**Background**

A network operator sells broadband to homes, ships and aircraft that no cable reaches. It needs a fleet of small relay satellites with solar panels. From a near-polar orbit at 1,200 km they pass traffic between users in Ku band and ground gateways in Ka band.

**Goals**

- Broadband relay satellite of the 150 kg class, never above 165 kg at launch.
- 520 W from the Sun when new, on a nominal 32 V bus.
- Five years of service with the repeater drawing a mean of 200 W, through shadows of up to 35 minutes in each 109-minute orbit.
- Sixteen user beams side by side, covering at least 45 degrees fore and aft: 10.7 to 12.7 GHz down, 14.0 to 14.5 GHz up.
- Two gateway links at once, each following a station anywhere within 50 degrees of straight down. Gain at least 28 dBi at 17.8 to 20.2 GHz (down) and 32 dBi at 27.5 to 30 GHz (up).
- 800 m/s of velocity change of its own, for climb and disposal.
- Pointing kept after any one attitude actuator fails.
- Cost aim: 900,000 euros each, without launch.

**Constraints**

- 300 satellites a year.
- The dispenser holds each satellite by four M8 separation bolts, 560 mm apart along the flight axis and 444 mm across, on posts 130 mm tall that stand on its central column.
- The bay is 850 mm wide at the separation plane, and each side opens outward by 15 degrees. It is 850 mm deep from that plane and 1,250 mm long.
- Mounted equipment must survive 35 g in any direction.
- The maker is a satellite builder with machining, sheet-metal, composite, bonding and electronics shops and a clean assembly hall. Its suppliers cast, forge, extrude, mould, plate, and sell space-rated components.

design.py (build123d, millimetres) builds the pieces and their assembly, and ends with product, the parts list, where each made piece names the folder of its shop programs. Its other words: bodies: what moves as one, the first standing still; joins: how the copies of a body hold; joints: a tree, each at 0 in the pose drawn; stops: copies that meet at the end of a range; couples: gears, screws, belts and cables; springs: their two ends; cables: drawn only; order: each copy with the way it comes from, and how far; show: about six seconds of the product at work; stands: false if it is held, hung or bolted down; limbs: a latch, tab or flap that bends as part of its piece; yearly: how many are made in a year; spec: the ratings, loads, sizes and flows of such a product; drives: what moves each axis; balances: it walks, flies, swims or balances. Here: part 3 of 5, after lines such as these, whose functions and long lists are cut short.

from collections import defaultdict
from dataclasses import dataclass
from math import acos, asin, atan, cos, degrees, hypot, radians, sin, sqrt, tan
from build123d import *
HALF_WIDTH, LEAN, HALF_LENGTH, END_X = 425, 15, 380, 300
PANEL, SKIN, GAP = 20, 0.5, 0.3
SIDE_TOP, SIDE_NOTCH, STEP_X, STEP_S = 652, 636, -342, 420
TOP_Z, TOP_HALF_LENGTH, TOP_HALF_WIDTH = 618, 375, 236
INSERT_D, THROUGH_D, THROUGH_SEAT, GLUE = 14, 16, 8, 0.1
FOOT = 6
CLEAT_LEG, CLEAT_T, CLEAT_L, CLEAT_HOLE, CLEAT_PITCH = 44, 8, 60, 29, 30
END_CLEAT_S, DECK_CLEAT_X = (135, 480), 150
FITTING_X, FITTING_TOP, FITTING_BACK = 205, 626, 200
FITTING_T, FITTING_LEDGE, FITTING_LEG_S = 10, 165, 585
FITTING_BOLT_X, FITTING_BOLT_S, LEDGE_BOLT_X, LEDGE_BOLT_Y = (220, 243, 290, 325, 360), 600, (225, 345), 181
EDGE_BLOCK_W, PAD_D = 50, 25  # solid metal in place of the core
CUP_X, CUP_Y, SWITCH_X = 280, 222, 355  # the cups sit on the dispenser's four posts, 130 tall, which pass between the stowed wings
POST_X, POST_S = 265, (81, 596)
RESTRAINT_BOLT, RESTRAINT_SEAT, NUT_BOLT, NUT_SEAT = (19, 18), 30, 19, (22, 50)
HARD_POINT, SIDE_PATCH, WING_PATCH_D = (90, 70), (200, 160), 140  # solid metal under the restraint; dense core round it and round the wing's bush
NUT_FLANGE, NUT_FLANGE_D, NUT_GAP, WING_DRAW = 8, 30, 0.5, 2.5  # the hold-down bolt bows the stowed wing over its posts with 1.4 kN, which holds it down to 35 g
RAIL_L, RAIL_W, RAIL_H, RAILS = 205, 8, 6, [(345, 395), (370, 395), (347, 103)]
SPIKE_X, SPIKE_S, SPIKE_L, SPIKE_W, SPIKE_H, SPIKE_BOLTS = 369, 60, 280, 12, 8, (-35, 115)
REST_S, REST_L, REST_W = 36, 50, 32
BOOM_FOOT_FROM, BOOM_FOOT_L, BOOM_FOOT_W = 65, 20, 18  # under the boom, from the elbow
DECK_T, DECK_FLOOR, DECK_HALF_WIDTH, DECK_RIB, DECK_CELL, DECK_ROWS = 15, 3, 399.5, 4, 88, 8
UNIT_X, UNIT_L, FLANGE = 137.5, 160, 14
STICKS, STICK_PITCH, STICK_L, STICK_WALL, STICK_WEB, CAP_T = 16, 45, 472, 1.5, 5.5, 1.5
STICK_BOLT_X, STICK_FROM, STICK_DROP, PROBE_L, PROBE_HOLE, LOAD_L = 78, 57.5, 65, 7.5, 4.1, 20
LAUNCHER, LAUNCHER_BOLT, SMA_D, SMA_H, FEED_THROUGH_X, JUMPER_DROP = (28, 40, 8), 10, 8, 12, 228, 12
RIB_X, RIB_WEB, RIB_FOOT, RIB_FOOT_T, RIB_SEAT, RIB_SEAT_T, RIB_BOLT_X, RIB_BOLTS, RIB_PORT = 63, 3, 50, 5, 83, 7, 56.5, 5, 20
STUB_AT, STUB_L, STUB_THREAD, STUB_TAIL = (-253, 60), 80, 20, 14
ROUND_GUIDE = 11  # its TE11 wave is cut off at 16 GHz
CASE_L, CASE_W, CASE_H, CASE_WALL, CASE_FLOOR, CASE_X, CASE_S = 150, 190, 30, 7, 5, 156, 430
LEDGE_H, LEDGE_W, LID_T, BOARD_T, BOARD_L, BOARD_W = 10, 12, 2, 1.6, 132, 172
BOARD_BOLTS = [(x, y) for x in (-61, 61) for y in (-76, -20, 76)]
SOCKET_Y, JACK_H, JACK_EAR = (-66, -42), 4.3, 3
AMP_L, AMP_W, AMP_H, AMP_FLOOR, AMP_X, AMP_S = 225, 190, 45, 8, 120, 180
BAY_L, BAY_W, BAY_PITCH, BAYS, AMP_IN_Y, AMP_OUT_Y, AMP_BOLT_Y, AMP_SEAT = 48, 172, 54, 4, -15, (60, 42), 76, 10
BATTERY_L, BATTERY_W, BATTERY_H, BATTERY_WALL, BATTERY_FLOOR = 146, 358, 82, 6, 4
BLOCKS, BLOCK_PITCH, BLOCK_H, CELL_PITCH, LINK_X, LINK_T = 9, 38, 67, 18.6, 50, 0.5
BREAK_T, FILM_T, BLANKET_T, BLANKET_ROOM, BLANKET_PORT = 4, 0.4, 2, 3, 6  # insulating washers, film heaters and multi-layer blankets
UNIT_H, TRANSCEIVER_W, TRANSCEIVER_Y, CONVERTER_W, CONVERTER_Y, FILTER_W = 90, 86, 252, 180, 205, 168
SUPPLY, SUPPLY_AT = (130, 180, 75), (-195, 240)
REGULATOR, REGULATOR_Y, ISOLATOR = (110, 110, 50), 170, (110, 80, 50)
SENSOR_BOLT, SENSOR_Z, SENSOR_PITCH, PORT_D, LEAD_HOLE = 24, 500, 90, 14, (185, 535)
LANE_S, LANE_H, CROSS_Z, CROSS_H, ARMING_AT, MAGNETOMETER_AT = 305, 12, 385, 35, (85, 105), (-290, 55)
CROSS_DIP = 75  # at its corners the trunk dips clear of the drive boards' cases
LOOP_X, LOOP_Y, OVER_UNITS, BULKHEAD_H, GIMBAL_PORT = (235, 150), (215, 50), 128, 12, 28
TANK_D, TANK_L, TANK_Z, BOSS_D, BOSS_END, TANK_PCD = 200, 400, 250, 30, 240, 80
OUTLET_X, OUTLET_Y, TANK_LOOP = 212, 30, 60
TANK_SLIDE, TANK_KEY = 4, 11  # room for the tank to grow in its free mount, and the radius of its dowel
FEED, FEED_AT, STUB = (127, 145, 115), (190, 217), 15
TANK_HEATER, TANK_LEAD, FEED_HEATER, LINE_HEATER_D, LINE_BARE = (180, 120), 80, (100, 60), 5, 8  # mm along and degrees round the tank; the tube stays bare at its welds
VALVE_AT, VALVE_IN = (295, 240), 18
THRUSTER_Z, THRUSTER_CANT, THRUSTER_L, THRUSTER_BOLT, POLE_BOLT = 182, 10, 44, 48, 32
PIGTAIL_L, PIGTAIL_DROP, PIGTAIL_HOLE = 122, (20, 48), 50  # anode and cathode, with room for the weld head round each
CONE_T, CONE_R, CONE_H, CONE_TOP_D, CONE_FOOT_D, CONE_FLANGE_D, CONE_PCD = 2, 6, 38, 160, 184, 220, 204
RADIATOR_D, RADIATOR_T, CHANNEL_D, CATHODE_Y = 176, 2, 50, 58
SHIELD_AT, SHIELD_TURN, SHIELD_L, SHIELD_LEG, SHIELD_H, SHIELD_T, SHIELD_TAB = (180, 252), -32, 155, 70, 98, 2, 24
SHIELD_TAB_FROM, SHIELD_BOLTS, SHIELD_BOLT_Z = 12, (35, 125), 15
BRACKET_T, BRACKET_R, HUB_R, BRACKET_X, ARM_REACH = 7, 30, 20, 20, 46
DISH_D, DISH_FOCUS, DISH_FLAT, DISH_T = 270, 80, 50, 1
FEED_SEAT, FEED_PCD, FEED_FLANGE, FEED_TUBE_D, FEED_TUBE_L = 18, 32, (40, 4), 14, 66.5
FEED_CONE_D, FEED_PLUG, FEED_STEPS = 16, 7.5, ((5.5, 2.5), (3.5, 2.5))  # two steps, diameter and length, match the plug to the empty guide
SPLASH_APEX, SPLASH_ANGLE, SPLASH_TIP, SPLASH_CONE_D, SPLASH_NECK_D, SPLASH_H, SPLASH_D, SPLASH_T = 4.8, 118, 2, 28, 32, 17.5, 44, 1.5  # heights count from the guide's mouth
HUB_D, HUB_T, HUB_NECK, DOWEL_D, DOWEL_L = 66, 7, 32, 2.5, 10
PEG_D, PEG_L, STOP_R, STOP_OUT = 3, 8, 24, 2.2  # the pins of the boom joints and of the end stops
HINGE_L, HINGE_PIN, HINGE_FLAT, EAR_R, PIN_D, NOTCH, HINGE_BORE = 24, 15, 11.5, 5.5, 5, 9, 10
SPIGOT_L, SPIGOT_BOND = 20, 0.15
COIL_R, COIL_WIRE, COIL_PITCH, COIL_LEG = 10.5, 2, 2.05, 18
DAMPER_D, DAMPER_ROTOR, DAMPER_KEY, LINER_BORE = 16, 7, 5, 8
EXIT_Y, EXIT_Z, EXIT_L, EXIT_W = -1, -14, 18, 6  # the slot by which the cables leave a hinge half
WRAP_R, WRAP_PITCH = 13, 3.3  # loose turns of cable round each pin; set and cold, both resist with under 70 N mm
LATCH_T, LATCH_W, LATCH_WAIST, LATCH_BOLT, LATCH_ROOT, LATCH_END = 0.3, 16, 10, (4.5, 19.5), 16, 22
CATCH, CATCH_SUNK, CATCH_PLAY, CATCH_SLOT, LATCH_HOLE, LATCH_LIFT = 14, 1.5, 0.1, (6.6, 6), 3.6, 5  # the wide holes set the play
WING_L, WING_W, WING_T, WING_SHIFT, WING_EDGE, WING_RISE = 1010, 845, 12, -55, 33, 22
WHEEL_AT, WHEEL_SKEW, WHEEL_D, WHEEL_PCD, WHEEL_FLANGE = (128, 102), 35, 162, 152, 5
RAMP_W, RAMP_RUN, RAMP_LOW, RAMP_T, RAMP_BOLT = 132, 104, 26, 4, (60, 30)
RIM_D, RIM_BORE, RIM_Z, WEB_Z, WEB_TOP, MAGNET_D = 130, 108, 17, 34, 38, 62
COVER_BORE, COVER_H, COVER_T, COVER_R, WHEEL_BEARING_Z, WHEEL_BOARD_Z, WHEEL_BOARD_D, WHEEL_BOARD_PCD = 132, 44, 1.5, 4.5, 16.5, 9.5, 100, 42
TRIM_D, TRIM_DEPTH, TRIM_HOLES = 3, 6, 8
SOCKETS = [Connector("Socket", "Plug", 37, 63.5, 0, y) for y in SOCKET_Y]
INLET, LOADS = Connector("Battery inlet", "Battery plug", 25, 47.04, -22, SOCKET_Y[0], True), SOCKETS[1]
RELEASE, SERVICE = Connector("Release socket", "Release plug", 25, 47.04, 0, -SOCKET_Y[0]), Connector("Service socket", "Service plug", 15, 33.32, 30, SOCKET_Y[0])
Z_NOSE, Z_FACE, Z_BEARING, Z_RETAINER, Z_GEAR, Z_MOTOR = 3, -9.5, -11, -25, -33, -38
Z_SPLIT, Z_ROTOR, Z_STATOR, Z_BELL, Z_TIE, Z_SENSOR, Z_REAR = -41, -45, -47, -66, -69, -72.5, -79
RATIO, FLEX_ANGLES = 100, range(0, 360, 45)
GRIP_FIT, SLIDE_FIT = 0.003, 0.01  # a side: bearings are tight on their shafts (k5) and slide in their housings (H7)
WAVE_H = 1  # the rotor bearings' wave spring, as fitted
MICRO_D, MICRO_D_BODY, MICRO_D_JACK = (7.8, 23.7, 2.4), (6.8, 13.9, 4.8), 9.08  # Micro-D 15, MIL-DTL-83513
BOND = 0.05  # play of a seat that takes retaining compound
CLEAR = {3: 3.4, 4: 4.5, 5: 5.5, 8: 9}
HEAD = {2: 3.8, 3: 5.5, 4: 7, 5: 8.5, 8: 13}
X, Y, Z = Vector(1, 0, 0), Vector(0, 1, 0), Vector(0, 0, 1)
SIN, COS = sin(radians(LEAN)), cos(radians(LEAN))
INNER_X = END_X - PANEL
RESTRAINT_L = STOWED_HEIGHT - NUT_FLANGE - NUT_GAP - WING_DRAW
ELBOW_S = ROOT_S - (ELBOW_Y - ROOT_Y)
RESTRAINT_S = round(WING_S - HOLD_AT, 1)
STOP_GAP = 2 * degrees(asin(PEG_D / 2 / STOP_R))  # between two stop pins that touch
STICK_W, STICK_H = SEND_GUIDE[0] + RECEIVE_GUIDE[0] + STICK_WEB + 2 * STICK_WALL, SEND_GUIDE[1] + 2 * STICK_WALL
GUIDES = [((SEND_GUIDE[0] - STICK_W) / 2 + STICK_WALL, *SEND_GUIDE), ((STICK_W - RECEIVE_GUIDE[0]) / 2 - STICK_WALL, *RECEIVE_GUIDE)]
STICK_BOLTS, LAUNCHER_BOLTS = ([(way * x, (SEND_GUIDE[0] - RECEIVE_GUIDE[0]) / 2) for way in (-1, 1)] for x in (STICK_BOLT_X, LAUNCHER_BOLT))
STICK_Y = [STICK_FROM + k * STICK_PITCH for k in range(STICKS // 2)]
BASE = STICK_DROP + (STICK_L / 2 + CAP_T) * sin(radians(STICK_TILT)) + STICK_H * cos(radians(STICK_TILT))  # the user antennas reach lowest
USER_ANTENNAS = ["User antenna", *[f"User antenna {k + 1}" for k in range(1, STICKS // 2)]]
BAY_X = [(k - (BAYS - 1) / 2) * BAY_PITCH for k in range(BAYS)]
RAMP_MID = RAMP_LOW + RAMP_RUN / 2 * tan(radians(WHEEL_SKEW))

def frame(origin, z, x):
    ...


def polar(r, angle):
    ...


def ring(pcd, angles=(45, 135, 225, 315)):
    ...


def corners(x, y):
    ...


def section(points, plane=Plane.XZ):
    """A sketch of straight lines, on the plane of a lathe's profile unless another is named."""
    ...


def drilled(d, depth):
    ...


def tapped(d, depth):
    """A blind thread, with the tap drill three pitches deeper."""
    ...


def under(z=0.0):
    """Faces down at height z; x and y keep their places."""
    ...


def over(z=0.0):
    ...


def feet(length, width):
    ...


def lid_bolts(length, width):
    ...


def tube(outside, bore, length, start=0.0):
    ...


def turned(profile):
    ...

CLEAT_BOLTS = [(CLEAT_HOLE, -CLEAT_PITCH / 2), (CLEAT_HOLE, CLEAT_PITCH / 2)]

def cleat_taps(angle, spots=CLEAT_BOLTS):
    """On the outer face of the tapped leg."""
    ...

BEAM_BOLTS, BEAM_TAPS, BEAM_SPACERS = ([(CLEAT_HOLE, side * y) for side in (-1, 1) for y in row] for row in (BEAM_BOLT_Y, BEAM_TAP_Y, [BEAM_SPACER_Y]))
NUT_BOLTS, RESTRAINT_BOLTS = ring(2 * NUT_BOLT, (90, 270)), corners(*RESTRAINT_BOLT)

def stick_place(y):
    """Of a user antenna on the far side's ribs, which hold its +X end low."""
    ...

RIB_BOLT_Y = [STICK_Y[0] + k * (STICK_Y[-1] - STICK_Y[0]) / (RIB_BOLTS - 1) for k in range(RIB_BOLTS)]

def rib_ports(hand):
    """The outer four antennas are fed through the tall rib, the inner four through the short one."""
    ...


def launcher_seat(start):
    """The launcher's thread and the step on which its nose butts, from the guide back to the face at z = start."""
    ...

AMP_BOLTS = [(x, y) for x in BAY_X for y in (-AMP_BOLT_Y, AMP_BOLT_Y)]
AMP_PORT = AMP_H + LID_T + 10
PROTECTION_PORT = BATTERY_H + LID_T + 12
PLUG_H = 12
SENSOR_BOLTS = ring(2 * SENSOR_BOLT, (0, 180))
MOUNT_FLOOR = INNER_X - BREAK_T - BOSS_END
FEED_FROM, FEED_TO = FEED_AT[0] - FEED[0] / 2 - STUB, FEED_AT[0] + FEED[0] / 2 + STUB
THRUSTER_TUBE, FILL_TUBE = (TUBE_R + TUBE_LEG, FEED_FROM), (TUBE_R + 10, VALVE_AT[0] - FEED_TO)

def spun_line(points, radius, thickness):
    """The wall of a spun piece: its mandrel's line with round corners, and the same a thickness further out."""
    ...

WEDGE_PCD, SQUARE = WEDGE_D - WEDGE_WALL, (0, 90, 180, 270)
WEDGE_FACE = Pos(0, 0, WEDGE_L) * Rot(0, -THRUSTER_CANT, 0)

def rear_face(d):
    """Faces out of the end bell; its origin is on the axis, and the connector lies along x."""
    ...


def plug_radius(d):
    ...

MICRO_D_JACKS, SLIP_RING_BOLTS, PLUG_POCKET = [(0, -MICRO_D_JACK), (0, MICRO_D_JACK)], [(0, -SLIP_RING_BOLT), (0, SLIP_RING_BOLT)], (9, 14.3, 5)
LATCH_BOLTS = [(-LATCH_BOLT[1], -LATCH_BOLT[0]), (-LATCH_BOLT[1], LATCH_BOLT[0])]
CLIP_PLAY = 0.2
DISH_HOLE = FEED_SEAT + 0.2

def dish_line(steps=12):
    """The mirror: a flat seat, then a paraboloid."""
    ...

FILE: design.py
def make_dish():
    with BuildPart() as part:
        with BuildSketch(Plane.XZ):
            with BuildLine():
                front = dish_line()
                back = [(r + DISH_T * s, z - DISH_T * c) for r, z in front for s, c in [tuple(Vector(r / (2 * DISH_FOCUS), 1).normalized())[:2]]]
                back[0] = (back[0][0], -DISH_T)
                Spline(*front)
                Spline(*back)
                Line(front[-1], back[-1])
                Polyline(front[0], (DISH_HOLE / 2, 0), (DISH_HOLE / 2, -DISH_T), back[0])
            make_face()
        revolve(axis=Axis.Z)
        with Locations(*ring(FEED_PCD)):
            drilled(CLEAR[3], DISH_T)
    return part.part


FEED_TAIL = DISH_T + BRACKET_T
FEED_TUBE = [*launcher_seat(-FEED_TAIL), (FEED_SEAT / 2 - 0.03, -FEED_TAIL, 0.5), (FEED_SEAT / 2 - 0.03, 0), (FEED_FLANGE[0] / 2, 0), (FEED_FLANGE[0] / 2, FEED_FLANGE[1], 0.5), (FEED_SEAT / 2, FEED_FLANGE[1]),
             (FEED_SEAT / 2, 14), (FEED_TUBE_D / 2, 20), (FEED_TUBE_D / 2, FEED_TUBE_L, 0.3), (ROUND_GUIDE / 2, FEED_TUBE_L, 0.3)]


def splash_cone(d):
    """The point of this diameter on the splash plate's cone."""
    return d / 2, round(SPLASH_APEX + d / 2 / tan(radians(SPLASH_ANGLE / 2)), 3)


def feed_cone_profile():
    (first, near), (second, far), plug, seat = *FEED_STEPS, ROUND_GUIDE / 2 - BOND, splash_cone(FEED_CONE_D - 2)
    end = -FEED_PLUG - near - far
    return [(0, end), (second / 2, end), (second / 2, end + far), (first / 2, end + far), (first / 2, -FEED_PLUG), (plug, -FEED_PLUG, 0.3), (plug, 0), (FEED_CONE_D / 2, 0), (FEED_CONE_D / 2, seat[1]), seat, splash_cone(0)]


SPLASH_PLATE = [(0, splash_cone(SPLASH_TIP)[1]), splash_cone(SPLASH_TIP), splash_cone(SPLASH_CONE_D), (SPLASH_NECK_D / 2, SPLASH_H), (SPLASH_D / 2, SPLASH_H), (SPLASH_D / 2, SPLASH_H + SPLASH_T), (0, SPLASH_H + SPLASH_T)]


def make_feed_tube():
    with BuildPart() as part:
        revolve(section(FEED_TUBE), Axis.Z)
        with Locations(*over(FEED_FLANGE[1])(ring(FEED_PCD))):
            drilled(CLEAR[3], FEED_FLANGE[1])
    return part.part


def make_feed_cone():
    """Plugs the guide, and centres the splash plate in its conical seat."""
    return turned(feed_cone_profile())


def make_splash_plate():
    """Its cone turns the wave outward, and its brim throws it back as from the focus: the dish gives 32 dBi down and 36 up."""
    return turned(SPLASH_PLATE)


# ---------------------------------------------------------------- reaction wheels
RAMP_FACE = Pos(0, 0, RAMP_MID) * Rot(0, WHEEL_SKEW, 0)
RAMP_BOLTS = corners(*RAMP_BOLT)


def ramp_section():
    """Outline and hollow; the slope is twice as thick, for the threads."""
    half, edge, rise = RAMP_RUN / 2, RAMP_BOLT[0] + 7, tan(radians(WHEEL_SKEW))
    inner, roof = half - RAMP_T, RAMP_MID - 2 * RAMP_T / cos(radians(WHEEL_SKEW))
    return ([(-edge, 0), (edge, 0), (edge, FOOT), (half, FOOT), (half, RAMP_LOW), (-half, RAMP_MID + half * rise), (-half, FOOT), (-edge, FOOT)],
            [(-inner, RAMP_T), (inner, RAMP_T), (inner, roof - inner * rise), (-inner, roof + inner * rise)])


def make_wheel_bracket():
    outline, hollow = ramp_section()
    with BuildPart() as part:
        extrude(section(outline), RAMP_W / 2, both=True)
        extrude(section(hollow), RAMP_W / 2, both=True, mode=Mode.SUBTRACT)
        with Locations(*over(FOOT)(RAMP_BOLTS)):
            drilled(CLEAR[5], FOOT)
        with Locations(*[RAMP_FACE * Pos(*spot) for spot in WHEEL_BOLTS]):
            drilled(4, 2 * RAMP_T)
    return part.part


WHEEL_BOLTS = ring(WHEEL_PCD, (54, 126, 234, 306))
THIRDS, BOSS_TOP = (90, 210, 330), WHEEL_BEARING_Z + 15.5
WHEEL_BASE = [(12, 0, 0.7), (WHEEL_D / 2, 0, 0.5), (WHEEL_D / 2, WHEEL_FLANGE, 0.5), (COVER_BORE / 2, WHEEL_FLANGE), (COVER_BORE / 2, 7, 0.5), (23.5, 7), (23.5, WHEEL_BOARD_Z), (17, WHEEL_BOARD_Z), (17, 18),
              (15, 18), (15, BOSS_TOP, 0.5), (9.5, BOSS_TOP), (9.5, BOSS_TOP - 1.5), (11 + SLIDE_FIT, BOSS_TOP - 1.5), (11 + SLIDE_FIT, 12, 0.5), (12, 12)]


def make_wheel_base():
    with BuildPart() as part:
        revolve(section(WHEEL_BASE), Axis.Z)
        with Locations(*over(WHEEL_FLANGE)(WHEEL_BOLTS)):
            drilled(CLEAR[4], WHEEL_FLANGE)
        with Locations(*over(WHEEL_FLANGE)(ring(WHEEL_PCD, SQUARE))):
            drilled(3, WHEEL_FLANGE)
        with Locations(*over(WHEEL_BOARD_Z)(ring(WHEEL_BOARD_PCD, THIRDS))):
            drilled(3, WHEEL_BOARD_Z)
    return part.part


COVER_LINE = [(0, 0), (COVER_BORE / 2 + 1, 0), (COVER_BORE / 2 + 1, COVER_H), (WHEEL_D / 2, COVER_H)]
COVER_LEAD, COVER_LEAD_TURN, WHEEL_LEADS = 9, 200, [(x, -26) for x in (-4.6, 0, 4.6)]


def make_wheel_cover():
    with BuildPart() as part:
        revolve(spun_line(COVER_LINE, COVER_R, COVER_T), Axis.Z)
        with Locations(*over(COVER_H)(WHEEL_BOLTS)):
            drilled(CLEAR[4], COVER_T)
        with Locations(*over(COVER_H)(ring(WHEEL_PCD, SQUARE))):
            drilled(CLEAR[3], COVER_T)
        with Locations(Rot(0, 0, COVER_LEAD_TURN) * frame((COVER_BORE / 2 + 4, 0, COVER_H - COVER_LEAD), X, Y)):
            drilled(5, 6)
    return part.part


FLYWHEEL = [(RIM_BORE / 2, RIM_Z, 0.5), (RIM_D / 2, RIM_Z, 0.5), (RIM_D / 2, WEB_TOP, 0.5), (12, WEB_TOP), (12, WEB_TOP + 3, 0.5), (4, WEB_TOP + 3), (4, WEB_Z + 1), (MAGNET_D / 2 + 0.02, WEB_Z + 1), (MAGNET_D / 2 + 0.02, WEB_Z), (RIM_BORE / 2, WEB_Z)]
SPACER_L = WEB_Z + 1 - WHEEL_BEARING_Z - 14
WHEEL_SEAT = 4 + GRIP_FIT
WHEEL_SHAFT = [(0, 6), (WHEEL_SEAT, 6, 0.8), (WHEEL_SEAT, 13), (3.1, 13), (3.1, 15.5), (WHEEL_SEAT, 15.5), (WHEEL_SEAT, WEB_TOP + 3), (7, WEB_TOP + 3), (7, WEB_TOP + 6, 0.5), (0, WEB_TOP + 6)]
WHEEL_PLUG = [(0, 0.5), (12, 0.5), (12, 8, 0.7), (10.9, 8), (10.9, WHEEL_BEARING_Z), (8.5, WHEEL_BEARING_Z), (8.5, 4.5), (0, 4.5)]
SPACER = [(4.03, 0), (6, 0), (6, SPACER_L), (4.03, SPACER_L)]


def make_flywheel():  # balanced to G 0.4 with its magnets on, by set screws in the rim's holes; they differ from wheel to wheel and are left out
    with BuildPart() as part:
        revolve(section(FLYWHEEL), Axis.Z)
        with Locations(*over(WEB_TOP)(ring((RIM_D + RIM_BORE) / 2, range(0, 360, 360 // TRIM_HOLES)))):
            tapped(TRIM_D, TRIM_DEPTH)
    return part.part


def make_wheel_shaft():
    return turned(WHEEL_SHAFT)


def make_wheel_spacer():
    return turned(SPACER)


def make_wheel_plug():
    with BuildPart() as part:
        revolve(section(WHEEL_PLUG), Axis.Z)
        with Locations(*under(0.5)(ring(12, (0, 180)))):
            drilled(2.5, 2)
    return part.part


def make_wheel_board():
    with BuildPart() as part:
        with BuildSketch():
            Circle(WHEEL_BOARD_D / 2)
            Circle(17.3, mode=Mode.SUBTRACT)
            with Locations(*ring(WHEEL_BOARD_PCD, THIRDS)):
                Circle(1.6, mode=Mode.SUBTRACT)
        extrude(amount=BOARD_T)
    return part.part


def make_wheel_stator():
    with BuildPart() as part:
        with BuildSketch(Plane.XY.offset(18)):
            Circle(18)
            with PolarLocations(22, 12):
                Rectangle(10, 7)
            Circle(26.5, mode=Mode.INTERSECT)
            Circle(15.02, mode=Mode.SUBTRACT)
        extrude(amount=12)
    return part.part


def make_wheel_rotor():
    return tube(MAGNET_D, 54, WEB_Z + 1 - RIM_Z, RIM_Z)


# ---------------------------------------------------------------- standard parts
def make_screw(d, length):
    return turned([(0, -length), (d / 2, -length), (d / 2, 0), (HEAD[d] / 2, 0), (HEAD[d] / 2, d), (0, d)])


def make_thin_nut():
    with BuildPart() as part:
        with BuildSketch():
            RegularPolygon(6.5, 6, major_radius=False)
            Circle(4, mode=Mode.SUBTRACT)
        extrude(amount=4)
    return part.part


def make_dowel(d, length):
    return turned([(0, 0), (d / 2, 0), (d / 2, length), (0, length)])


# ---------------------------------------------------------------- where everything goes
PLACES, BODIES = defaultdict(list), {"bus": []}
JOINS, JOINTS, STOPS, COUPLES, DRIVES, SPRINGS, LIMBS = [], [], [], [], [], [], []
BUS = Pos(0, 0, BASE)
FLIP = Rot(180, 0, 0)
SIDE_NAME = {-1: "near", 1: "far"}


def fit(piece, place, body="bus", to=None, by="glue"):
    """Places one more copy of a piece, joins it to another copy, and gives its name."""
    PLACES[piece].append(place)
    name = f"{piece}-{len(PLACES[piece])}"
    BODIES.setdefault(body, []).append(name)
    if to:
        JOINS.append([name, to, by])
    return name


def point(place, x=0.0, y=0.0, z=0.0):
    return (place * Pos(x, y, z)).position


def way(place, x=0.0, y=0.0, z=1.0):
    return point(place, x, y, z) - place.position


def put(copies, direction, travel=100):
    return {"put": [copies] if isinstance(copies, str) else list(copies), "from": direction, "travel": travel}


def group(name, steps, direction, travel=150):
    return [{"group": name, "steps": steps}, put("@" + name, direction, travel)]


def screws(d, length, place, spots, seat=0.0, body="bus"):
    """One step: screws along -z of a place, their heads at z = seat."""
    return put([fit(f"Screw M{d}x{length}", place * Pos(x, y, seat), body) for x, y in spots], way(place), length + 10)

def thermal_break(place, spots):
    """One step: insulating washers under the feet of what is kept warm."""
    return put([fit("Insulating washer", place * Pos(x, y, -BREAK_T)) for x, y in spots], way(place), 20)


class Panel:
    """A sandwich panel: a and b lie in its outer face. It gathers the holes of what is mounted on it."""

    def __init__(self, name, origin, a, b, out, thickness=PANEL, body="bus"):
        self.patch, self.hard, self.hard_at, self.hard_taps = None, None, None, []
        self.name, self.origin, self.a, self.b, self.out, self.thickness, self.body = name, Vector(origin), a, b, out, thickness, body
        self.holes, self.buried, self.inserts, self.steps = [], [], defaultdict(list), []
        self.outer = fit(f"{name} outer skin", self.layer(0, SKIN), body)
        self.core = fit(f"{name} core", self.layer(SKIN, thickness - SKIN), body, self.outer)
        self.inner = fit(f"{name} inner skin", self.layer(thickness - SKIN, thickness), body, self.core)

    def layer(self, start, end):
        z = self.a.cross(self.b)
        return frame(self.origin - self.out * (end if z.dot(self.out) > 0 else start), z, self.a)

    def outside(self, a, b):
        return frame(self.origin + self.a * a + self.b * b, self.out, self.b.cross(self.out))

    def inside(self, a, b, depth=0.0, x=None):
        return frame(self.origin + self.a * a + self.b * b - self.out * (self.thickness + depth), -self.out, x or self.out.cross(self.b))

    def spot(self, place):
        offset = place.position - self.origin
        return round(offset.dot(self.a), 3), round(offset.dot(self.b), 3)

    def hole(self, place, d, face="both"):
        self.holes.append((face, *self.spot(place), d))

    def splice(self, piece):
        """Dense honeycomb in place of the light one, spliced to it with foaming adhesive."""
        self.patch = fit(piece, self.layer(SKIN, self.thickness - SKIN), self.body, self.core)
        JOINS.extend([self.patch, skin, "glue"] for skin in (self.outer, self.inner))
        self.buried.append(self.patch)

    def hard_point(self, a, b):
        self.splice("Side core patch")
        self.hard, self.hard_at = fit("Hard point", self.layer(SKIN, self.thickness - SKIN) * Pos(a, b, self.thickness / 2 - SKIN), self.body, self.patch), (a, b)
        JOINS.extend([self.hard, skin, "glue"] for skin in (self.outer, self.inner))
        self.buried.append(self.hard)

    def near_hard_point(self, place, size):
        """Where a place lies from the hard point's middle, if it is within a rectangle of this size."""
        offset = self.hard and tuple(round(here - middle, 3) for here, middle in zip(self.spot(place), self.hard_at))
        return offset if offset and all(abs(c) < side / 2 for c, side in zip(offset, size)) else None

    def pot(self, place, spots, piece="Blind insert", d=INSERT_D):
        face = "outer" if way(place).dot(self.out) > 0 else "inner"
        for here in [place * Pos(*spot) for spot in spots]:
            if tap := self.near_hard_point(here, HARD_POINT):
                self.hole(here, CLEAR[5], face + " skin")
                self.hard_taps.append(tap)
            else:
                self.hole(here, d + GLUE, face)
                self.inserts[face].append(fit(piece, here, self.body, self.patch if self.near_hard_point(here, SIDE_PATCH) else self.core))

    def pad(self, piece, a, b):
        """Solid metal in the core, under both skins."""
        self.hole(self.inside(a, b), PAD_D + GLUE, "core")
        self.buried.append(fit(piece, self.inside(a, b, -SKIN) * FLIP, self.body, self.core))

    def connector(self, piece, place, d):
        """Where the harness ends, so that what stands outside plugs in once the body is shut."""
        self.hole(place, d)
        self.inserts["outer"].append(fit(piece, place, self.body, self.core))

    def port(self, a, b, bush="Panel bush", d=PORT_D, to=None):
        """A bushed hole for cables."""
        self.hole(self.inside(a, b), d)
        self.inserts["inner"].append(fit(bush, self.inside(a, b), self.body, to or self.core))

    def bolt(self, place, spots, seat=FOOT, length=16):
        """Blind inserts under a foot, and the step that screws it down."""
        self.pot(place, spots)
        return screws(5, length, place, spots, seat, self.body)

    def bolt_through(self, taps, length=20):
        """Through inserts over threads that lie against the inner face, and the step that screws into them."""
        names = []
        for tap in taps:
            self.hole(tap, THROUGH_D + GLUE)
            self.inserts["outer"].append(fit("Through insert", tap * Pos(0, 0, PANEL), self.body, self.core))
            names.append(fit(f"Screw M5x{length}", tap * Pos(0, 0, PANEL - THROUGH_SEAT), self.body))
        return put(names, self.out, 30)

    def mount(self, piece, place, spots, seat=FOOT, length=16):
        self.steps += [put(fit(piece, place, self.body), way(place), 250), self.bolt(place, spots, seat, length)]

    def build(self):
        bonding = [put(self.outer, -self.out), put(self.core, -self.out, 30), *[put(name, -self.out, 30) for name in self.buried], put(self.inner, -self.out, 30)]
        return bonding + [put(names, self.out * (1 if face == "outer" else -1), 30) for face, names in self.inserts.items()] + self.steps


class Deck:
    """The milled Earth deck: threads from above, sunk screws from below."""

    def __init__(self):
        self.taps, self.bolts, self.feed_throughs, self.rib_bolts, self.name = [], [], [], [], fit("Antenna deck", BUS)
        self.steps = [put(self.name, Z)]

    def bolt(self, place, spots, seat=FOOT, length=16):
        self.taps += [tuple(point(place, *spot))[:2] for spot in spots]
        return screws(5, length, place, spots, seat)

    def mount(self, piece, place, spots, seat=FOOT):
        self.steps += [put(fit(piece, place), Z, 200), self.bolt(place, spots, seat)]

    def bolt_through(self, taps):
        self.bolts += [tuple(tap.position)[:2] for tap in taps]
        return put([fit("Screw M5x16", tap * Pos(0, 0, 8)) for tap in taps], -Z, 40)


CABLES = []
POWER, DATA, COAX, EARTH = "white plastic", "#3f6fb5 plastic", "#b9814a plastic", "tin"


def cable(d, finish, *runs):
    """runs: points on the bus, or (body, points)."""
    stations = [(body, p) for run in runs for body, points in [run if isinstance(run, tuple) else ("bus", run)] for p in points]
    legs = [b - a for (_, a), (_, b) in zip(stations, stations[1:])]
    through = [[*stations[0], legs[0].normalized()]]
    for (body, corner), before, after in zip(stations[1:], legs, legs[1:]):
        reach = 3.3 * d * tan(radians(before.get_angle(after)) / 2) if before.cross(after).length > 1e-3 * before.length * after.length else 0
        through.append([body, corner - before.normalized() * reach, before.normalized()])
        if reach:
            through.append([body, corner + after.normalized() * reach, after.normalized()])
    CABLES.append({"d": d, "finish": finish, "through": through + [[*stations[-1], legs[-1].normalized()]]})


def lead(place, x, y, z, length=20):
    """Out of a connector along z of its place."""
    return [point(place, x, y, z), point(place, x, y, z + length)]


def at(x, y, z):
    return Vector(x, y, BASE + z)


SIDES = {side: Panel("Side", at(0, side * HALF_WIDTH, 0), X, Vector(0, -side * SIN, COS), Vector(0, side * COS, SIN)) for side in (-1, 1)}
ENDS = {end: Panel(name, at(end * END_X, 0, 0), Y, Z, X * end) for end, name in ((1, "Thruster end"), (-1, "Antenna end"))}
TOP, DECK, WINGS = Panel("Top", at(0, 0, TOP_Z + PANEL), X, Y, Z), Deck(), {}
CLOSING, OUTSIDE = defaultdict(list), []
LANES = []


def harness(d, finish, start, end):
    """A cable between two leads, by way of the trunk that runs along both sides and across the antenna end."""
    LANES.append(d)
    along, deep = (len(LANES) % 7 - 3) * 4.5, len(LANES) // 7 % 4 * 4.5
    on_lane = lambda side, x, depth=LANE_H + deep: SIDES[side].inside(x, LANE_S + along, depth).position
    across = lambda y, z=CROSS_Z: at(deep + CROSS_H - INNER_X, y, z + along)
    trunk = [(-1100, on_lane(-1, -195)), (-235, across(-235, CROSS_Z - CROSS_DIP)), (-150, across(-150)), (150, across(150)), (235, across(235, CROSS_Z - CROSS_DIP)), (1100, on_lane(1, -195))]

    def entry(points):
        last = points[-1]
        if last.X < -215:
            return last.Y, [across(last.Y)] if abs(last.Y) < 115 else []
        side = 1 if last.Y > 0 else -1
        return side * (1295 + last.X), [on_lane(side, last.X, 62), on_lane(side, last.X)]

    (a, down), (b, up) = entry(start), entry(end)
    between = [p for station, p in (trunk if a < b else trunk[::-1]) if min(a, b) + 30 < station < max(a, b) - 30]
    middle = down + between + up[::-1] if abs(a - b) > 7 * d else []
    cable(d, finish, start + middle + end[::-1])


class Electronics:
    """A milled case with one board and its connectors; it hands out the pins of their plugs."""

    def __init__(self, board_name, side, x, lid_name="Electronics lid", connectors=SOCKETS):
        panel = SIDES[side]
        self.place, self.pins = panel.inside(x, CASE_S), defaultdict(int)
        place, up = self.place, -panel.out
        steps = [put(fit("Electronics case", place), up), put(card := fit(board_name, place * Pos(0, 0, LEDGE_H)), up, 40)]
        sockets = [fit(c.socket, place * Pos(c.x, c.y, LEDGE_H + BOARD_T), to=card, by="solder") for c in connectors]
        jacks = [(c.x + x, c.y) for c in connectors for x, _ in c.jacks]
        steps = [steps[0], *group(card, [steps[1], put(sockets, up, 30)], up, 50), screws(3, 8, place, BOARD_BOLTS, LEDGE_H + BOARD_T),
                 put(fit(lid_name, place * Pos(0, 0, CASE_H)), up, 30), screws(3, 8, place, lid_bolts(CASE_L, CASE_W), CASE_H + LID_T),
                 put([fit("Jack post", place * Pos(x, y, CASE_H + LID_T)) for x, y in jacks], up, 20)]
        plugs = [fit(c.plug, place * Pos(c.x, c.y, CASE_H + LID_T)) for c in connectors]
        panel.steps += [*group(card + " in its case", steps, up), panel.bolt(place, feet(CASE_L, CASE_W)), put(plugs, up, 30), screws(3, 6, place, jacks, CASE_H + LID_T + JACK_H + JACK_EAR)]

    def pin(self, c):
        """The next lead out of a plug."""
        count, places = self.pins[c], c.pins // 3 | 1
        self.pins[c] += 1
        along = (count % places + 1) // 2 * (-1) ** count * 4.3
        return lead(self.place, c.x + along, c.y + 4 * (count // places), CASE_H + LID_T + 20, 26 if c.y == SOCKET_Y[0] else 32)

    def earth(self):
        """The one strap from the bus return to the structure, at a foot screw."""
        (x, y), top = feet(CASE_L, CASE_W)[2], CASE_H + LID_T + 20
        cable(2, EARTH, lead(self.place, SERVICE.x, SERVICE.y - 4, top, 10) + lead(self.place, x, y, FOOT + 5, top - FOOT + 5)[::-1])


def bearings(size, place, heights, fixed, turning, shaft):
    """Pairs of rings: the outer slides into its housing, and the inner is tight on its shaft."""
    return [[fit(f"Bearing {size} outer ring", place * Pos(0, 0, z), fixed), fit(f"Bearing {size} inner ring", place * Pos(0, 0, z), turning, shaft, "press")] for z in heights]


def drive(d, joint, place, turned_place, fixed, moving, axis, travel, rated, peak, speed):
    """One drive, its joint and its rotor. Gives its steps, the lead out of its plug, and the names of cable tube, sensor and output shaft."""
    rotor, front, name = joint + " rotor", way(place), d.name
    housing, shaft = fit(f"{name} housing", place, fixed), fit(f"{name} output shaft", turned_place, moving)
    hose = fit(f"{name} cable tube", turned_place, moving, shaft)
    casing, bell = fit(f"{name} motor housing", place, fixed), fit(f"{name} end bell", place, fixed)
    spindle = fit(f"{name} rotor shaft", place, rotor)
    stator, magnet = fit(f"{name} stator", place, fixed, casing), fit(f"{name} rotor", place, rotor, spindle)
    cup, cam = fit(f"{name} flexspline", turned_place, moving), fit(f"{name} wave generator", place, rotor, spindle)
    output_pair = bearings(d.bearing, place, (Z_BEARING - 7, Z_RETAINER), fixed, moving, shaft)
    front_bearing, = bearings(d.rotor_bearing, place, [Z_ROTOR], fixed, rotor, spindle)
    rear_bearing, = bearings(d.rotor_bearing, place, [Z_BELL - 4 - d.longer], fixed, rotor, spindle)
    sensor = [fit(f"{name} sensor stator", place, fixed, bell), fit(f"{name} sensor rotor", turned_place, moving, hose)]
    rear, rim = place * rear_face(d), d.sensor_d / 2
    plug, wave = rear * Pos(plug_radius(d), 0), fit(f"{name} wave spring", place * Pos(0, 0, Z_BELL - 4 - WAVE_H - d.longer), fixed)
    motor = [put(casing, -front), put(front_bearing, -front, 50), put([stator, magnet], -front, 50), put(spindle, -front, 70), put(rear_bearing, -front, 20), put(wave, -front, 10), put(bell, -front, 30), put(cam, front, 20)]
    shims = [fit(f"{name} shaft shim", turned_place * Pos(0, 0, Z_RETAINER), moving), fit(f"{name} housing shim", place * Pos(0, 0, Z_RETAINER), fixed)]
    # Flexspline and retainer land on their shims as they close the matched output pair, which sets its preload; the wave spring preloads the rotor's pair.
    steps = [put(housing, -front), *[put(pair, -front, 45) for pair in output_pair], put(shaft, front, 40), put(shims, -front, 30), put(fit(f"{name} retainer", place, fixed), -front, 30), put(cup, -front, 30),
             screws(3, 8, turned_place * FLIP, ring(d.flex_pcd, FLEX_ANGLES), 3 - Z_RETAINER, moving), put(fit(f"{name} circular spline", place, fixed), -front, 20), *group(joint + " motor", motor, -front, 40),
             screws(d.tie, 60 if d.longer else 50, place * FLIP, ring(d.tie_pcd, SQUARE), d.longer - Z_TIE, fixed), put(hose, -front, 90), put(sensor, -front, 20),
             put(fit("Drive plug", plug, fixed), -front, 20), screws(2, 6, plug, MICRO_D_JACKS, MICRO_D[2], fixed)]
    for winding in (-0.8, 0.8):  # the leads are potted in the end bell's hole, and the potting is left out
        cable(1.5, POWER, (fixed, [point(rear, rim + 3.2, winding, Z_REAR - Z_STATOR + 16), point(rear, rim + 3.2, winding, -MICRO_D_BODY[2])]))
    cable(0.8, DATA, (fixed, [point(rear, rim + x, 0, z) for x, z in ((-3.5, 0), (-3.5, 3.5), (1.9, 3.5), (1.9, -1.5), (3.1, -4))]))
    JOINTS.append({"name": joint, "type": "hinge", "on": fixed, "moves": moving, "at": place.position, "axis": axis, **travel})
    JOINTS.append({"name": rotor, "type": "hinge", "on": fixed, "moves": rotor, "at": place.position, "axis": axis})
    COUPLES.append({"follows": rotor, "drive": joint, "ratio": -RATIO, "between": [cam, cup], "unit": True})
    DRIVES.append({"joint": joint, "by": [stator, magnet], "rated": rated, "peak": peak, "speed": speed, "brake": False})
    return steps, lead(plug, 0, 0, PLUG_H, 18), hose, sensor[0], shaft


def end_stops(joint, output, axis, limits, holder, carrier):
    """A pin in the carrier, which the drive's output turns, runs between two in the holder; each is (body, copy). Gives the step for each of them."""
    lug = fit("Peg", output * Pos(STOP_R, 0, -STOP_OUT), *carrier, "press")
    turns = [round(way(output).dot(axis)) * (limit + beyond * STOP_GAP) for limit, beyond in zip(limits, (-1, 1))]
    pins = [fit("Peg", output * Pos(*polar(STOP_R, turn), Z_FACE + BRACKET_T + STOP_OUT - PEG_L), *holder, "press") for turn in turns]
    STOPS.extend({"joint": joint, "at": limit, "between": [pin, lug]} for limit, pin in zip(limits, pins))
    return put(pins, way(output), 15), put(lug, -way(output), 15)


def hinge(h, name, centre, outboard, fold, inner_body, outer_body, angle, after):
    """A sprung, damped, latching hinge. Gives its steps and its two halves."""
    place, axis = frame(centre, outboard, fold.cross(outboard)), outboard.cross(fold)
    pin, seat = frame(centre + fold * HINGE_PIN, axis, outboard), frame(centre - fold * HINGE_FLAT, -fold, outboard)
    halves, bodies = (place, place * Rot(0, 180, 0)), (inner_body, outer_body)
    inner, outer = (fit(f"{h.name} hinge half", half, body) for half, body in zip(halves, bodies))
    spring, latch = fit(f"{h.name} hinge spring", pin, inner_body), fit("Latch", seat, inner_body)
    catch = screws(3, 4, seat, [(CATCH, 0)], -CATCH_SUNK, outer_body)
    liners, damper, keys = [], [], []
    for half, body, copy, piece in zip(halves, bodies, (inner, outer), (f"{h.name} damper case", f"{h.name} damper rotor")):
        liners.append(put(fit("Hinge liner", half * Pos(0, 0, -HINGE_L - SPIGOT_L) * FLIP, body, copy), -way(half), 30))
        damper.append(fit(piece, half * frame((h.damper_l / 2, HINGE_PIN, 0), -X, (0, -1, -1)), body))
        keys.append(put(fit("Dowel", half * frame((h.ears[1][1], HINGE_PIN - DAMPER_KEY, -DAMPER_KEY), -X, Y), body, copy, "press"), way(half, 1, 0, 0), 20))
    steps = [put(inner, outboard), put(outer, outboard, 30), *liners, put([spring, *damper], fold, 30), put(fit(f"{h.name} hinge pin", pin * Pos(0, 0, -h.width / 2), inner_body), -axis, h.width + 10), *keys,
             put(fit("Clip", pin * Pos(0, 0, h.width / 2 + CLIP_PLAY + 0.02), inner_body), -outboard, 10), catch, put(latch, -fold, 15), screws(3, 6, seat, LATCH_BOLTS, LATCH_T, inner_body)]
    LIMBS.append({"name": name + " latch", "of": latch, "box": [[-LATCH_ROOT, -LATCH_W, -1], [LATCH_END + 10, LATCH_W, 10]], "at": point(seat, -LATCH_ROOT, 0, LATCH_T / 2), "axis": way(seat, 0, -1, 0), "range": [0, LATCH_LIFT]})
    JOINTS.append({"name": name, "type": "hinge", "on": inner_body, "moves": outer_body, "at": pin.position, "axis": axis, "range": [0, angle], "after": {**after, name + " latch": LATCH_LIFT}, "holds_by": [latch, *catch["put"]]})
    STOPS.append({"joint": name, "at": 0, "between": [inner, outer]})
    SPRINGS.append({"copy": spring, "from": [inner_body, point(pin, -COIL_LEG, -COIL_R, -h.coil_l / 2)], "to": [outer_body, point(pin, COIL_LEG, -COIL_R, h.coil_l / 2)]})
    return group(name + " hinge", steps, outboard, 60), inner, outer


def wrap(h, centre, outboard, fold, aside, inner_body, outer_body):  # the braided sleeve that keeps it from chafing in the slots is left out
    """A cable's way past a hinge: out by the slot of one half, loosely round the pin's axis by six corners a turn, and in by the slot of the other."""
    spot = lambda x, y, z: centre + aside * x + fold * y + outboard * z
    turns, start, slot, spigot = h.wraps, h.width / 2 + 2, EXIT_L / 2 - EXIT_Z - 0.5, HINGE_L + SPIGOT_L
    coil = [spot(start + WRAP_PITCH * k / 6, HINGE_PIN - y if k else EXIT_Y, z) for k in range(6 * turns + 1) for y, z in [polar(WRAP_R, 60 * k - 30)]]
    return [(inner_body, [spot(1.8, 0, -spigot), spot(1.8, EXIT_Y, -slot), *coil[:3 * turns + 1]]),
            (outer_body, [*coil[3 * turns + 1:], spot(start + WRAP_PITCH * turns, EXIT_Y, 4), spot(1.8, EXIT_Y, slot), spot(1.8, 0, spigot)])]


def lay_structure():
    for side, panel in SIDES.items():
        turn = Rot(0, 0, 0 if side > 0 else 180)
        for end in (-1, 1):
            for s in END_CLEAT_S:
                place = panel.inside(end * INNER_X, s, x=X * -end)
                panel.mount("Corner cleat", place, CLEAT_BOLTS, CLEAT_T)
                CLOSING[end].append(ENDS[end].bolt_through([place * tap for tap in cleat_taps(90)]))
            place = panel.inside(end * DECK_CLEAT_X, (DECK_T + PANEL * SIN) / COS, x=panel.b)
            panel.mount("Deck cleat", place, CLEAT_BOLTS, CLEAT_T)
            CLOSING["deck"].append(DECK.bolt_through([place * tap for tap in cleat_taps(90 - LEAN)]))
            panel.steps.append(put(fit("Right edge fitting" if side == end else "Left edge fitting", BUS * turn), panel.b))
            panel.buried.append(fit("Edge block", frame(panel.inside(end * FITTING_X, SIDE_NOTCH, -PANEL / 2).position, (X * end).cross(panel.b), X * end), to=panel.outer))
            for x in FITTING_BOLT_X:
                panel.hole(panel.inside(end * x, FITTING_BOLT_S), CLEAR[5], "inner skin")
            panel.steps.append(screws(5, 16, panel.inside(0, FITTING_BOLT_S, x=X), [(end * x, 0) for x in FITTING_BOLT_X], FITTING_T - 5))
            CLOSING["top"].append(TOP.bolt_through([Pos(at(end * x, side * LEDGE_BOLT_Y, TOP_Z)) for x in LEDGE_BOLT_X]))
            OUTSIDE.append(put([fit("Separation cup", Pos(at(end * CUP_X, side * CUP_Y, FITTING_TOP))), fit("Separation switch", Pos(at(end * SWITCH_X, side * CUP_Y, FITTING_TOP)))], Z, 45))
            ENDS[end].connector("Bulkhead connector", ENDS[end].outside(side * LEAD_HOLE[0], LEAD_HOLE[1]), PORT_D)
            panel.pot(panel.outside(end * POST_X, POST_S[0]), [(0, 0)])
            panel.hole(panel.outside(end * POST_X, POST_S[1]), CLEAR[5], "outer skin")
        posts = [panel.outside(x, s) for x in (-POST_X, POST_X) for s in POST_S]
        panel.pad("Side pad", 0, ELBOW_S + BOOM_FOOT_FROM)
        bonded = [fit("Rail", panel.outside(*spot), to=panel.outer) for spot in RAILS] + [fit("Boom rest", panel.outside(0, REST_S), to=panel.outer)]
        panel.steps += [put([fit("Rest post", place) for place in posts], panel.out, 20), put(bonded, panel.out, 20)]
        panel.mount("Guide spike", panel.outside(SPIKE_X, SPIKE_S), [(0, s) for s in SPIKE_BOLTS], SPIKE_H - 5, 12)
        place = panel.outside(WING_SHIFT, RESTRAINT_S)
        panel.hard_point(WING_SHIFT, RESTRAINT_S)
        panel.mount("Restraint", place, RESTRAINT_BOLTS, RESTRAINT_SEAT, 40)
        panel.steps += [put(fit("Release nut", place * Pos(0, 0, RESTRAINT_L)), panel.out, 60), screws(3, 12, place, NUT_BOLTS, RESTRAINT_L + NUT_FLANGE - 3)]
        panel.port(WING_SHIFT, RESTRAINT_S, to=panel.hard)
        panel.steps.append(put([fit("Tie mount", panel.inside(x, LANE_S), to=panel.inner) for x in range(-180, 181, 90)], -panel.out, 20))
    for end in (-1, 1):
        cleat_place, beam = frame(at(end * INNER_X, 0, DECK_T), Z, X * -end), frame(at(end * INNER_X, 0, TOP_Z - FITTING_T), -Z, X * -end)
        DECK.mount("Corner cleat", cleat_place, CLEAT_BOLTS, CLEAT_T)
        ceiling = beam * Pos(0, 0, -FITTING_T)
        CLOSING["top"] += [put(fit("Top beam", beam), X * end, 150), screws(5, 16, beam, BEAM_BOLTS, CLEAT_T) | {"travel": 70}, put([fit("Beam spacer", ceiling * Pos(*spot)) for spot in BEAM_SPACERS], X * end, 150),
                           TOP.bolt(ceiling, BEAM_SPACERS, FITTING_T + CLEAT_T, 30) | {"travel": 80}]
        CLOSING[end].append(ENDS[end].bolt_through([cleat_place * tap for tap in cleat_taps(90)] + [beam * tap for tap in cleat_taps(90, BEAM_TAPS)]))


def service_loop(side):
    """The thruster end is closed last: this slack lets it stand 250 mm off, while its leads are plugged in."""
    return [at(x, side * y, CROSS_Z) for x, y in ((LOOP_X[0], LOOP_Y[0]), (LOOP_X[0], LOOP_Y[1]), (LOOP_X[1], LOOP_Y[1]), (LOOP_X[1], LOOP_Y[0]))]


def entering(d, outside, end, side, y, target):
    """A cable from outside to an end panel's bulkhead connector, and the one from there to its unit."""
    spot = lambda x, z=LEAD_HOLE[1]: at(end * x, side * LEAD_HOLE[0] + y, z)
    cable(d, DATA, outside + [spot(END_X + BULKHEAD_H + 16), spot(END_X + BULKHEAD_H)])
    harness(d, DATA, [spot(INNER_X - 4), spot(245), spot(240, LEAD_HOLE[1] - 90)] + (service_loop(side) if end > 0 else []), target)


def deck_lead(place, x, y, side, height=UNIT_H):
    """From a connector on a deck unit, over the deck and up a side."""
    start = lead(place, x, y, height + PLUG_H, UNIT_H - height + 21)
    corner = Vector(start[1].X, side * 245, start[1].Z)
    return start + ([corner] if (corner - start[1]).length > 40 else [])


ISOLATOR_AT, REGULATORS = Pos(at(0, 0, DECK_T)), {side: Pos(at(0, side * REGULATOR_Y, DECK_T)) for side in (-1, 1)}


def isolator_lead(y, side):
    return deck_lead(ISOLATOR_AT, ISOLATOR[0] / 4, side * y, side, ISOLATOR[2])


def lay_battery():
    place = Pos(at(-UNIT_X, 0, DECK_T + BREAK_T))
    box, top = fit("Battery case", place), BATTERY_FLOOR + BLOCK_H
    rows = [(k - (BLOCKS - 1) / 2) * BLOCK_PITCH for k in range(BLOCKS)]
    blocks = [fit("Cell block", place * Pos(0, y, BATTERY_FLOOR), to=box) for y in rows]
    links = [fit("Cell link", place * Pos(LINK_X * (-1) ** k, y + BLOCK_PITCH / 2, top), to=blocks[k], by="solder") for k, y in enumerate(rows[:-1])]
    JOINS.extend([link, block, "solder"] for link, block in zip(links, blocks[1:]))
    wall = frame(point(place, BATTERY_L / 2, 0, BATTERY_H / 2), X, Y)
    steps = [put(box, Z), put(blocks, Z), put(links, Z, 30), put(fit("Battery protection", place * Pos(0, 0, top), to=blocks[BLOCKS // 2]), Z, 30), put(fit("Battery lid", place * Pos(0, 0, BATTERY_H)), Z, 30),
             screws(3, 8, place, lid_bolts(BATTERY_L, BATTERY_W), BATTERY_H + LID_T), put(fit("Battery heater", wall, to=box), X, 10), put(fit("Battery mat", place, to=box), -Z, 10)]
    spots = feet(UNIT_L, BATTERY_W)
    DECK.steps += [thermal_break(place, spots), *group("battery", steps, Z), DECK.bolt(place, spots, length=20), put(fit("Battery blanket", place, to=box), Z)]
    for end in (-1, 1):
        cable(3, POWER, [point(place, end * LINK_X, end * rows[-1], top + 1.2), point(place, end * 28, end * 140, top + 4)])
    cable(1.5, POWER, [point(wall, 0, 25, 0.9), point(wall, 0, 53, 1.2), point(place, 19, 0, PROTECTION_PORT - 2)])
    DECK.mount("Battery isolator", ISOLATOR_AT, feet(*ISOLATOR[:2]))
    live = lambda y, length: lead(ISOLATOR_AT, -ISOLATOR[0] / 4, y, ISOLATOR[2] + PLUG_H, length)[::-1]
    cable(7, POWER, lead(place, 0, 0, PROTECTION_PORT, 24) + live(0, BREAK_T + PROTECTION_PORT + 24 - ISOLATOR[2] - PLUG_H))
    harness(7, POWER, isolator_lead(0, -1), POWER_UNIT.pin(INLET))
    harness(2.5, DATA, deck_lead(place, -12, 0, 1, PROTECTION_PORT - PLUG_H), COMPUTER.pin(SOCKETS[0]))
    for side, regulator in REGULATORS.items():
        DECK.mount("Array regulator", regulator, feet(*REGULATOR[:2]))
        cable(4, POWER, lead(regulator, -REGULATOR[0] / 4, -side * 30, REGULATOR[2] + PLUG_H, 20) + live(side * 20, 20))
        harness(2.5, DATA, deck_lead(regulator, REGULATOR[0] / 4, side * 10, side, REGULATOR[2]), COMPUTER.pin(SOCKETS[0]))


def lay_ribs(side):
    turn = BUS * Rot(0, 0, 90 - 90 * side)
    for hand, piece in ((1, "Tall antenna rib"), (-1, "Short antenna rib")):
        rib, spots = fit(piece, turn), [(hand * RIB_BOLT_X, -y) for y in RIB_BOLT_Y]
        DECK.rib_bolts += [tuple(point(turn * FLIP, *spot))[:2] for spot in spots]
        bushes = [fit("Cable bush", turn * port, to=rib) for port in rib_ports(hand)]
        OUTSIDE.extend([*group(rib + " bushed", [put(rib, Z), put(bushes, X * hand * side, 10)], -Z, 30), screws(4, 12, turn * FLIP, spots, RIB_FOOT_T)])


def lay_user_antenna(beam, side, end):
    """One stick on its ribs, with jumpers from two feed-throughs at the end named. Gives the tops of these."""
    turn = BUS * Rot(0, 0, 90 - 90 * side)
    place, port = turn * stick_place(STICK_Y[beam]), turn * rib_ports(side * end)[beam % BAYS]
    stick, closing, tops = fit(USER_ANTENNAS[beam], place), [], []
    for hand in (-1, 1):
        loads = [fit(piece, place * Pos(hand * STICK_L / 2, y, STICK_H - STICK_WALL - height) * Rot(0, 0, 90 + 90 * hand), to=stick) for piece, (y, _, height) in zip(("Send load", "Receive load"), GUIDES)]
        closing += [put(loads, way(place, hand, 0, 0), 30), put(fit("Antenna cap", place * frame((hand * STICK_L / 2, 0, STICK_H / 2), X * hand, Z), to=stick), way(place, hand, 0, 0), 10)]
    steps = [put(stick, Z), *closing, put(fit("Launcher", place), -way(place), 20), screws(3, 20, place, LAUNCHER_BOLTS, STICK_H)]
    OUTSIDE.extend([*group(stick + " capped", steps, way(place), 40), screws(3, 20, place, STICK_BOLTS, STICK_H)])
    for y, _, _ in GUIDES:
        x, row, aside = end * FEED_THROUGH_X, side * ((beam + 0.5) * STICK_PITCH + y), Y * side * y / abs(y) * 1.5
        DECK.feed_throughs.append((x, row))
        DECK.steps.append(put(fit("Feed-through", Pos(at(x, row, DECK_T))), Z, 35))
        socket = lead(place * FLIP, 0, -y, LAUNCHER[2] + SMA_H, STICK_DROP - LAUNCHER[2] - SMA_H - RIB_PORT)
        cable(2.2, COAX, [at(x, row, -2), at(x, row, -JUMPER_DROP), point(port, 0, 0, 20) + aside, point(port, 0, 0, -20) + aside, *socket[::-1]])
        tops.append(at(x, row, DECK_T + 13))
    return tops


def lay_payload():
    """User antennas, amplifiers and repeater units; gives the places of the gateway transceivers."""
    for side in SIDES:
        lay_ribs(side)
    beams = {(side, end): [lay_user_antenna(k + (BAYS if side == end else 0), side, end) for k in range(BAYS)] for side in (-1, 1) for end in (-1, 1)}
    DECK.steps += [put(fit("Stub antenna", Pos(at(*STUB_AT, 0)) * FLIP), -Z, 30), put(fit("End launcher", Pos(at(*STUB_AT, STUB_TAIL))), Z, 30)]
    filters, transceivers = Pos(at(UNIT_X, 0, DECK_T)), {}
    DECK.mount("Filter bank", filters, feet(UNIT_L, FILTER_W))
    top = UNIT_H + PLUG_H
    for side, panel in SIDES.items():
        converter, transceivers[side] = Pos(at(UNIT_X, side * CONVERTER_Y, DECK_T)), Pos(at(-UNIT_X, side * TRANSCEIVER_Y, DECK_T))
        DECK.mount("Frequency converter", converter, feet(UNIT_L, CONVERTER_W))
        DECK.mount("Gateway transceiver", transceivers[side], feet(UNIT_L, TRANSCEIVER_W))
        harness(4, POWER, deck_lead(converter, -UNIT_L / 4, side * 60, side), POWER_UNIT.pin(LOADS))
        harness(3, POWER, deck_lead(transceivers[side], UNIT_L / 4, side * 15, side), POWER_UNIT.pin(LOADS))
        harness(2.5, DATA, deck_lead(converter, -UNIT_L / 4, side * 40, side), COMPUTER.pin(SOCKETS[0]))
        harness(2.5, DATA, deck_lead(transceivers[side], -UNIT_L / 4, side * 15, side), COMPUTER.pin(SOCKETS[0]))
        cable(3, COAX, lead(converter, UNIT_L / 4, side * -60, top) + lead(filters, UNIT_L / 4, side * 50, top)[::-1])
        cable(3, COAX, lead(transceivers[side], UNIT_L / 4, side * -20, top) + lead(filters, -UNIT_L / 4, side * 60, top)[::-1])
        for half, x in enumerate((-AMP_X, AMP_X)):
            place = panel.inside(x, AMP_S)
            up, box = way(place), fit("Amplifier case", place)
            steps = [put(box, up), put([fit("Amplifier", place * Pos(bay, 0, AMP_FLOOR)) for bay in BAY_X], up, 60), screws(4, 16, place, AMP_BOLTS, AMP_FLOOR + AMP_SEAT) | {"travel": 50}, put(fit("Amplifier lid", place * Pos(0, 0, AMP_H)), up, 30),
                     screws(3, 8, place, lid_bolts(AMP_L, AMP_W), AMP_H + LID_T)]
            panel.steps += [*group(box, steps, up), panel.bolt(place, feet(AMP_L, AMP_W))]
            for k, bay in enumerate(BAY_X):
                n = half * BAYS + k
                for guide, (y, through) in enumerate(zip(AMP_OUT_Y, beams[side, 2 * half - 1][k])):
                    out, level = lead(place, bay, y, AMP_PORT, 22 - 8 * guide), OVER_UNITS - 2.5 * guide
                    riser = through.Y if abs(through.Y) < 300 else side * (275 + 6 * k - 3 * guide)  # the outer ones dip under the amplifier's case
                    low = [] if riser == through.Y else [through + Z * 12, Vector(through.X, riser, through.Z + 12)]
                    cable(2.2, COAX, out + [at(out[1].X, out[1].Y, level), at(through.X, riser, level), *low[::-1], through])
                cable(2.5, COAX, lead(converter, -UNIT_L / 4, side * (5 * n - 20), top, 18) + lead(place, bay, AMP_IN_Y, AMP_PORT, 22)[::-1])
    return transceivers

def lay_propulsion():
    panel, axis = ENDS[1], frame(at(0, 0, TANK_Z), X, Z)
    mounts = {end: ENDS[end].inside(0, TANK_Z, BREAK_T) for end in (-1, 1)}
    tank = fit("Xenon tank", frame(axis.position, X, Z) * Rot(0, 0, -90))
    wrapping = []
    for side in SIDES:
        half = frame(axis.position, X, Y * side)
        wrapping += [put(film := fit("Tank heater", half, to=tank), Y * side, 60), put(fit("Tank blanket", half, to=film), Y * side, 120)]
        start = lead(half * frame((TANK_D / 2, 0, TANK_LEAD), X, Y), 0, 0, FILM_T, 25)
        harness(2, POWER, start + [at(TANK_LEAD, start[1].Y, CROSS_Z - 30), at(LOOP_X[0], side * LOOP_Y[0], CROSS_Z - 25), *service_loop(side)], POWER_UNIT.pin(SERVICE))
    for end, place in mounts.items():
        ENDS[end].steps.append(thermal_break(place, ring(TANK_PCD)))
    panel.steps += group("tank", [put(tank, X), *wrapping, put(fit("Dowel", PLACES["Xenon tank"][0] * Pos(TANK_KEY, 0, BOSS_END - DOWEL_L / 2), to=tank, by="press"), X, 15), put(fit("Tank mount", mounts[1]), X, 40),
                                  screws(8, 25, mounts[1] * FLIP, [(0, 0)], 10 - MOUNT_FLOOR)], -X, 100)
    ENDS[-1].steps.append(put(fit("Tank mount", mounts[-1]), X))
    for end, place in mounts.items():
        ENDS[end].steps.append(ENDS[end].bolt_through([place * tap for tap in under(-BREAK_T)(ring(TANK_PCD))], 25))
    feed, supply, valve = panel.inside(*FEED_AT, BREAK_T), panel.inside(*SUPPLY_AT), panel.outside(*VALVE_AT)
    unit, film = fit("Feed unit", feed), frame(point(feed, 0, FEED[1] / 2, FEED[2] / 2), Z, Y)
    panel.steps += [thermal_break(feed, feet(*FEED[:2])), put(unit, -X, 250), panel.bolt(feed * Pos(0, 0, -BREAK_T), feet(*FEED[:2]), BREAK_T + FOOT, 20), put(fit("Feed heater", film, to=unit), Z, 10)]
    harness(2, POWER, lead(film, 25, 0, FILM_T, 60) + service_loop(1), POWER_UNIT.pin(SERVICE))
    panel.mount("Thruster supply", supply, feet(*SUPPLY[:2]))
    panel.hole(valve, 16)
    panel.mount("Fill valve", valve, SENSOR_BOLTS)
    wedge = frame(at(END_X + CONE_H, 0, THRUSTER_Z), X, Z)
    cone, thruster = wedge * Pos(0, 0, -CONE_T) * FLIP, wedge * WEDGE_FACE
    panel.hole(panel.outside(0, THRUSTER_Z - PIGTAIL_DROP[0]), PIGTAIL_HOLE)
    panel.steps += [*group("thruster stand", [put(fit("Thruster cone", cone), X), put(fit("Thruster wedge", wedge), X, 40), screws(5, 10, cone, ring(WEDGE_PCD, SQUARE))], X),
                    panel.bolt(wedge * Pos(0, 0, -CONE_H), ring(CONE_PCD), CONE_T, 12), put(fit("Thruster", thruster), way(thruster), 130), screws(5, 12, thruster, corners(THRUSTER_BOLT, THRUSTER_BOLT), 4),
                    put(fit("Thruster radiator", thruster * Pos(0, 0, THRUSTER_L)), way(thruster), 30), screws(3, 8, thruster, corners(POLE_BOLT, POLE_BOLT), THRUSTER_L + RADIATOR_T)]
    # The xenon lines are orbital butt welds. The tank is bolted and dowelled at this end, and its shorter boss slides in the other mount.
    stubs = []
    lines = [("Thruster tube", frame(point(thruster, -drop, 0, -PIGTAIL_L), -way(thruster), Y), THRUSTER_TUBE, "Thruster-1") for drop in PIGTAIL_DROP]
    for piece, place, (first, second), source in lines + [("Fill tube", frame(point(valve, 0, 0, -PANEL - VALVE_IN), -X, -Y), FILL_TUBE, "Fill valve-1")]:
        line = fit(piece, place, to=source, by="weld")
        JOINS.append([line, "Feed unit-1", "weld"])
        stubs.append(frame(point(place, second + STUB, 0, first), way(place, -1, 0, 0), Z))
        panel.steps.append(put(line, way(thruster, -1, 0, 0) if piece == "Thruster tube" else -Z, 250))
    place = frame(at(OUTLET_X, OUTLET_Y, TANK_Z), Y, Z)
    panel.steps.append(put(line := fit("Tank tube", place, to=tank, by="weld"), Z, 200))
    JOINS.append([line, "Feed unit-1", "weld"])
    panel.steps.append({"put": [fit("Line heater", place * Pos(0, 0, LINE_BARE), to=line)], "in_place": "wound"})
    crown = point(place, TANK_LOOP + LINE_HEATER_D / 2, 0, (FEED_FROM - OUTLET_Y) / 2)
    cable(1.5, POWER, [crown, crown + Z * 15, *lead(film, -40, 0, FILM_T, crown.Z + 15 - film.position.Z)[::-1]])
    stubs.append(frame(at(OUTLET_X, FEED_FROM + STUB, TANK_Z), -Y, Z))
    shield = frame(at(END_X, *SHIELD_AT), Vector(0, *polar(1, SHIELD_TURN + 90)), Vector(0, *polar(1, SHIELD_TURN)))
    panel.steps += [put(fit("Plume shield", shield), X), panel.bolt(frame(shield.position, X, way(shield, 1, 0, 0)), [(x, SHIELD_BOLT_Z) for x in SHIELD_BOLTS], SHIELD_T, 12)]
    port = lambda x, y: lead(supply, x * SUPPLY[0] / 4, y, SUPPLY[2] + PLUG_H, 25)
    cable(4, POWER, port(-1, -65) + [at(205, -90, 165), point(thruster, -34, 12, -125), point(thruster, -34, 12, 0)])
    cable(3, DATA, port(-1, 65) + [at(170, 0, 375), at(130, FEED_AT[0], 330)] + lead(feed, 0, 0, FEED[2] + PLUG_H, 23)[::-1])
    harness(5, POWER, port(1, 60) + [port(1, 60)[1] + Z * 40] + service_loop(-1), POWER_UNIT.pin(LOADS))
    harness(2.5, DATA, port(1, 30) + [port(1, 30)[1] + Z * 70] + service_loop(-1), COMPUTER.pin(SOCKETS[0]))
    return [feed.inverse() * place for place in stubs]
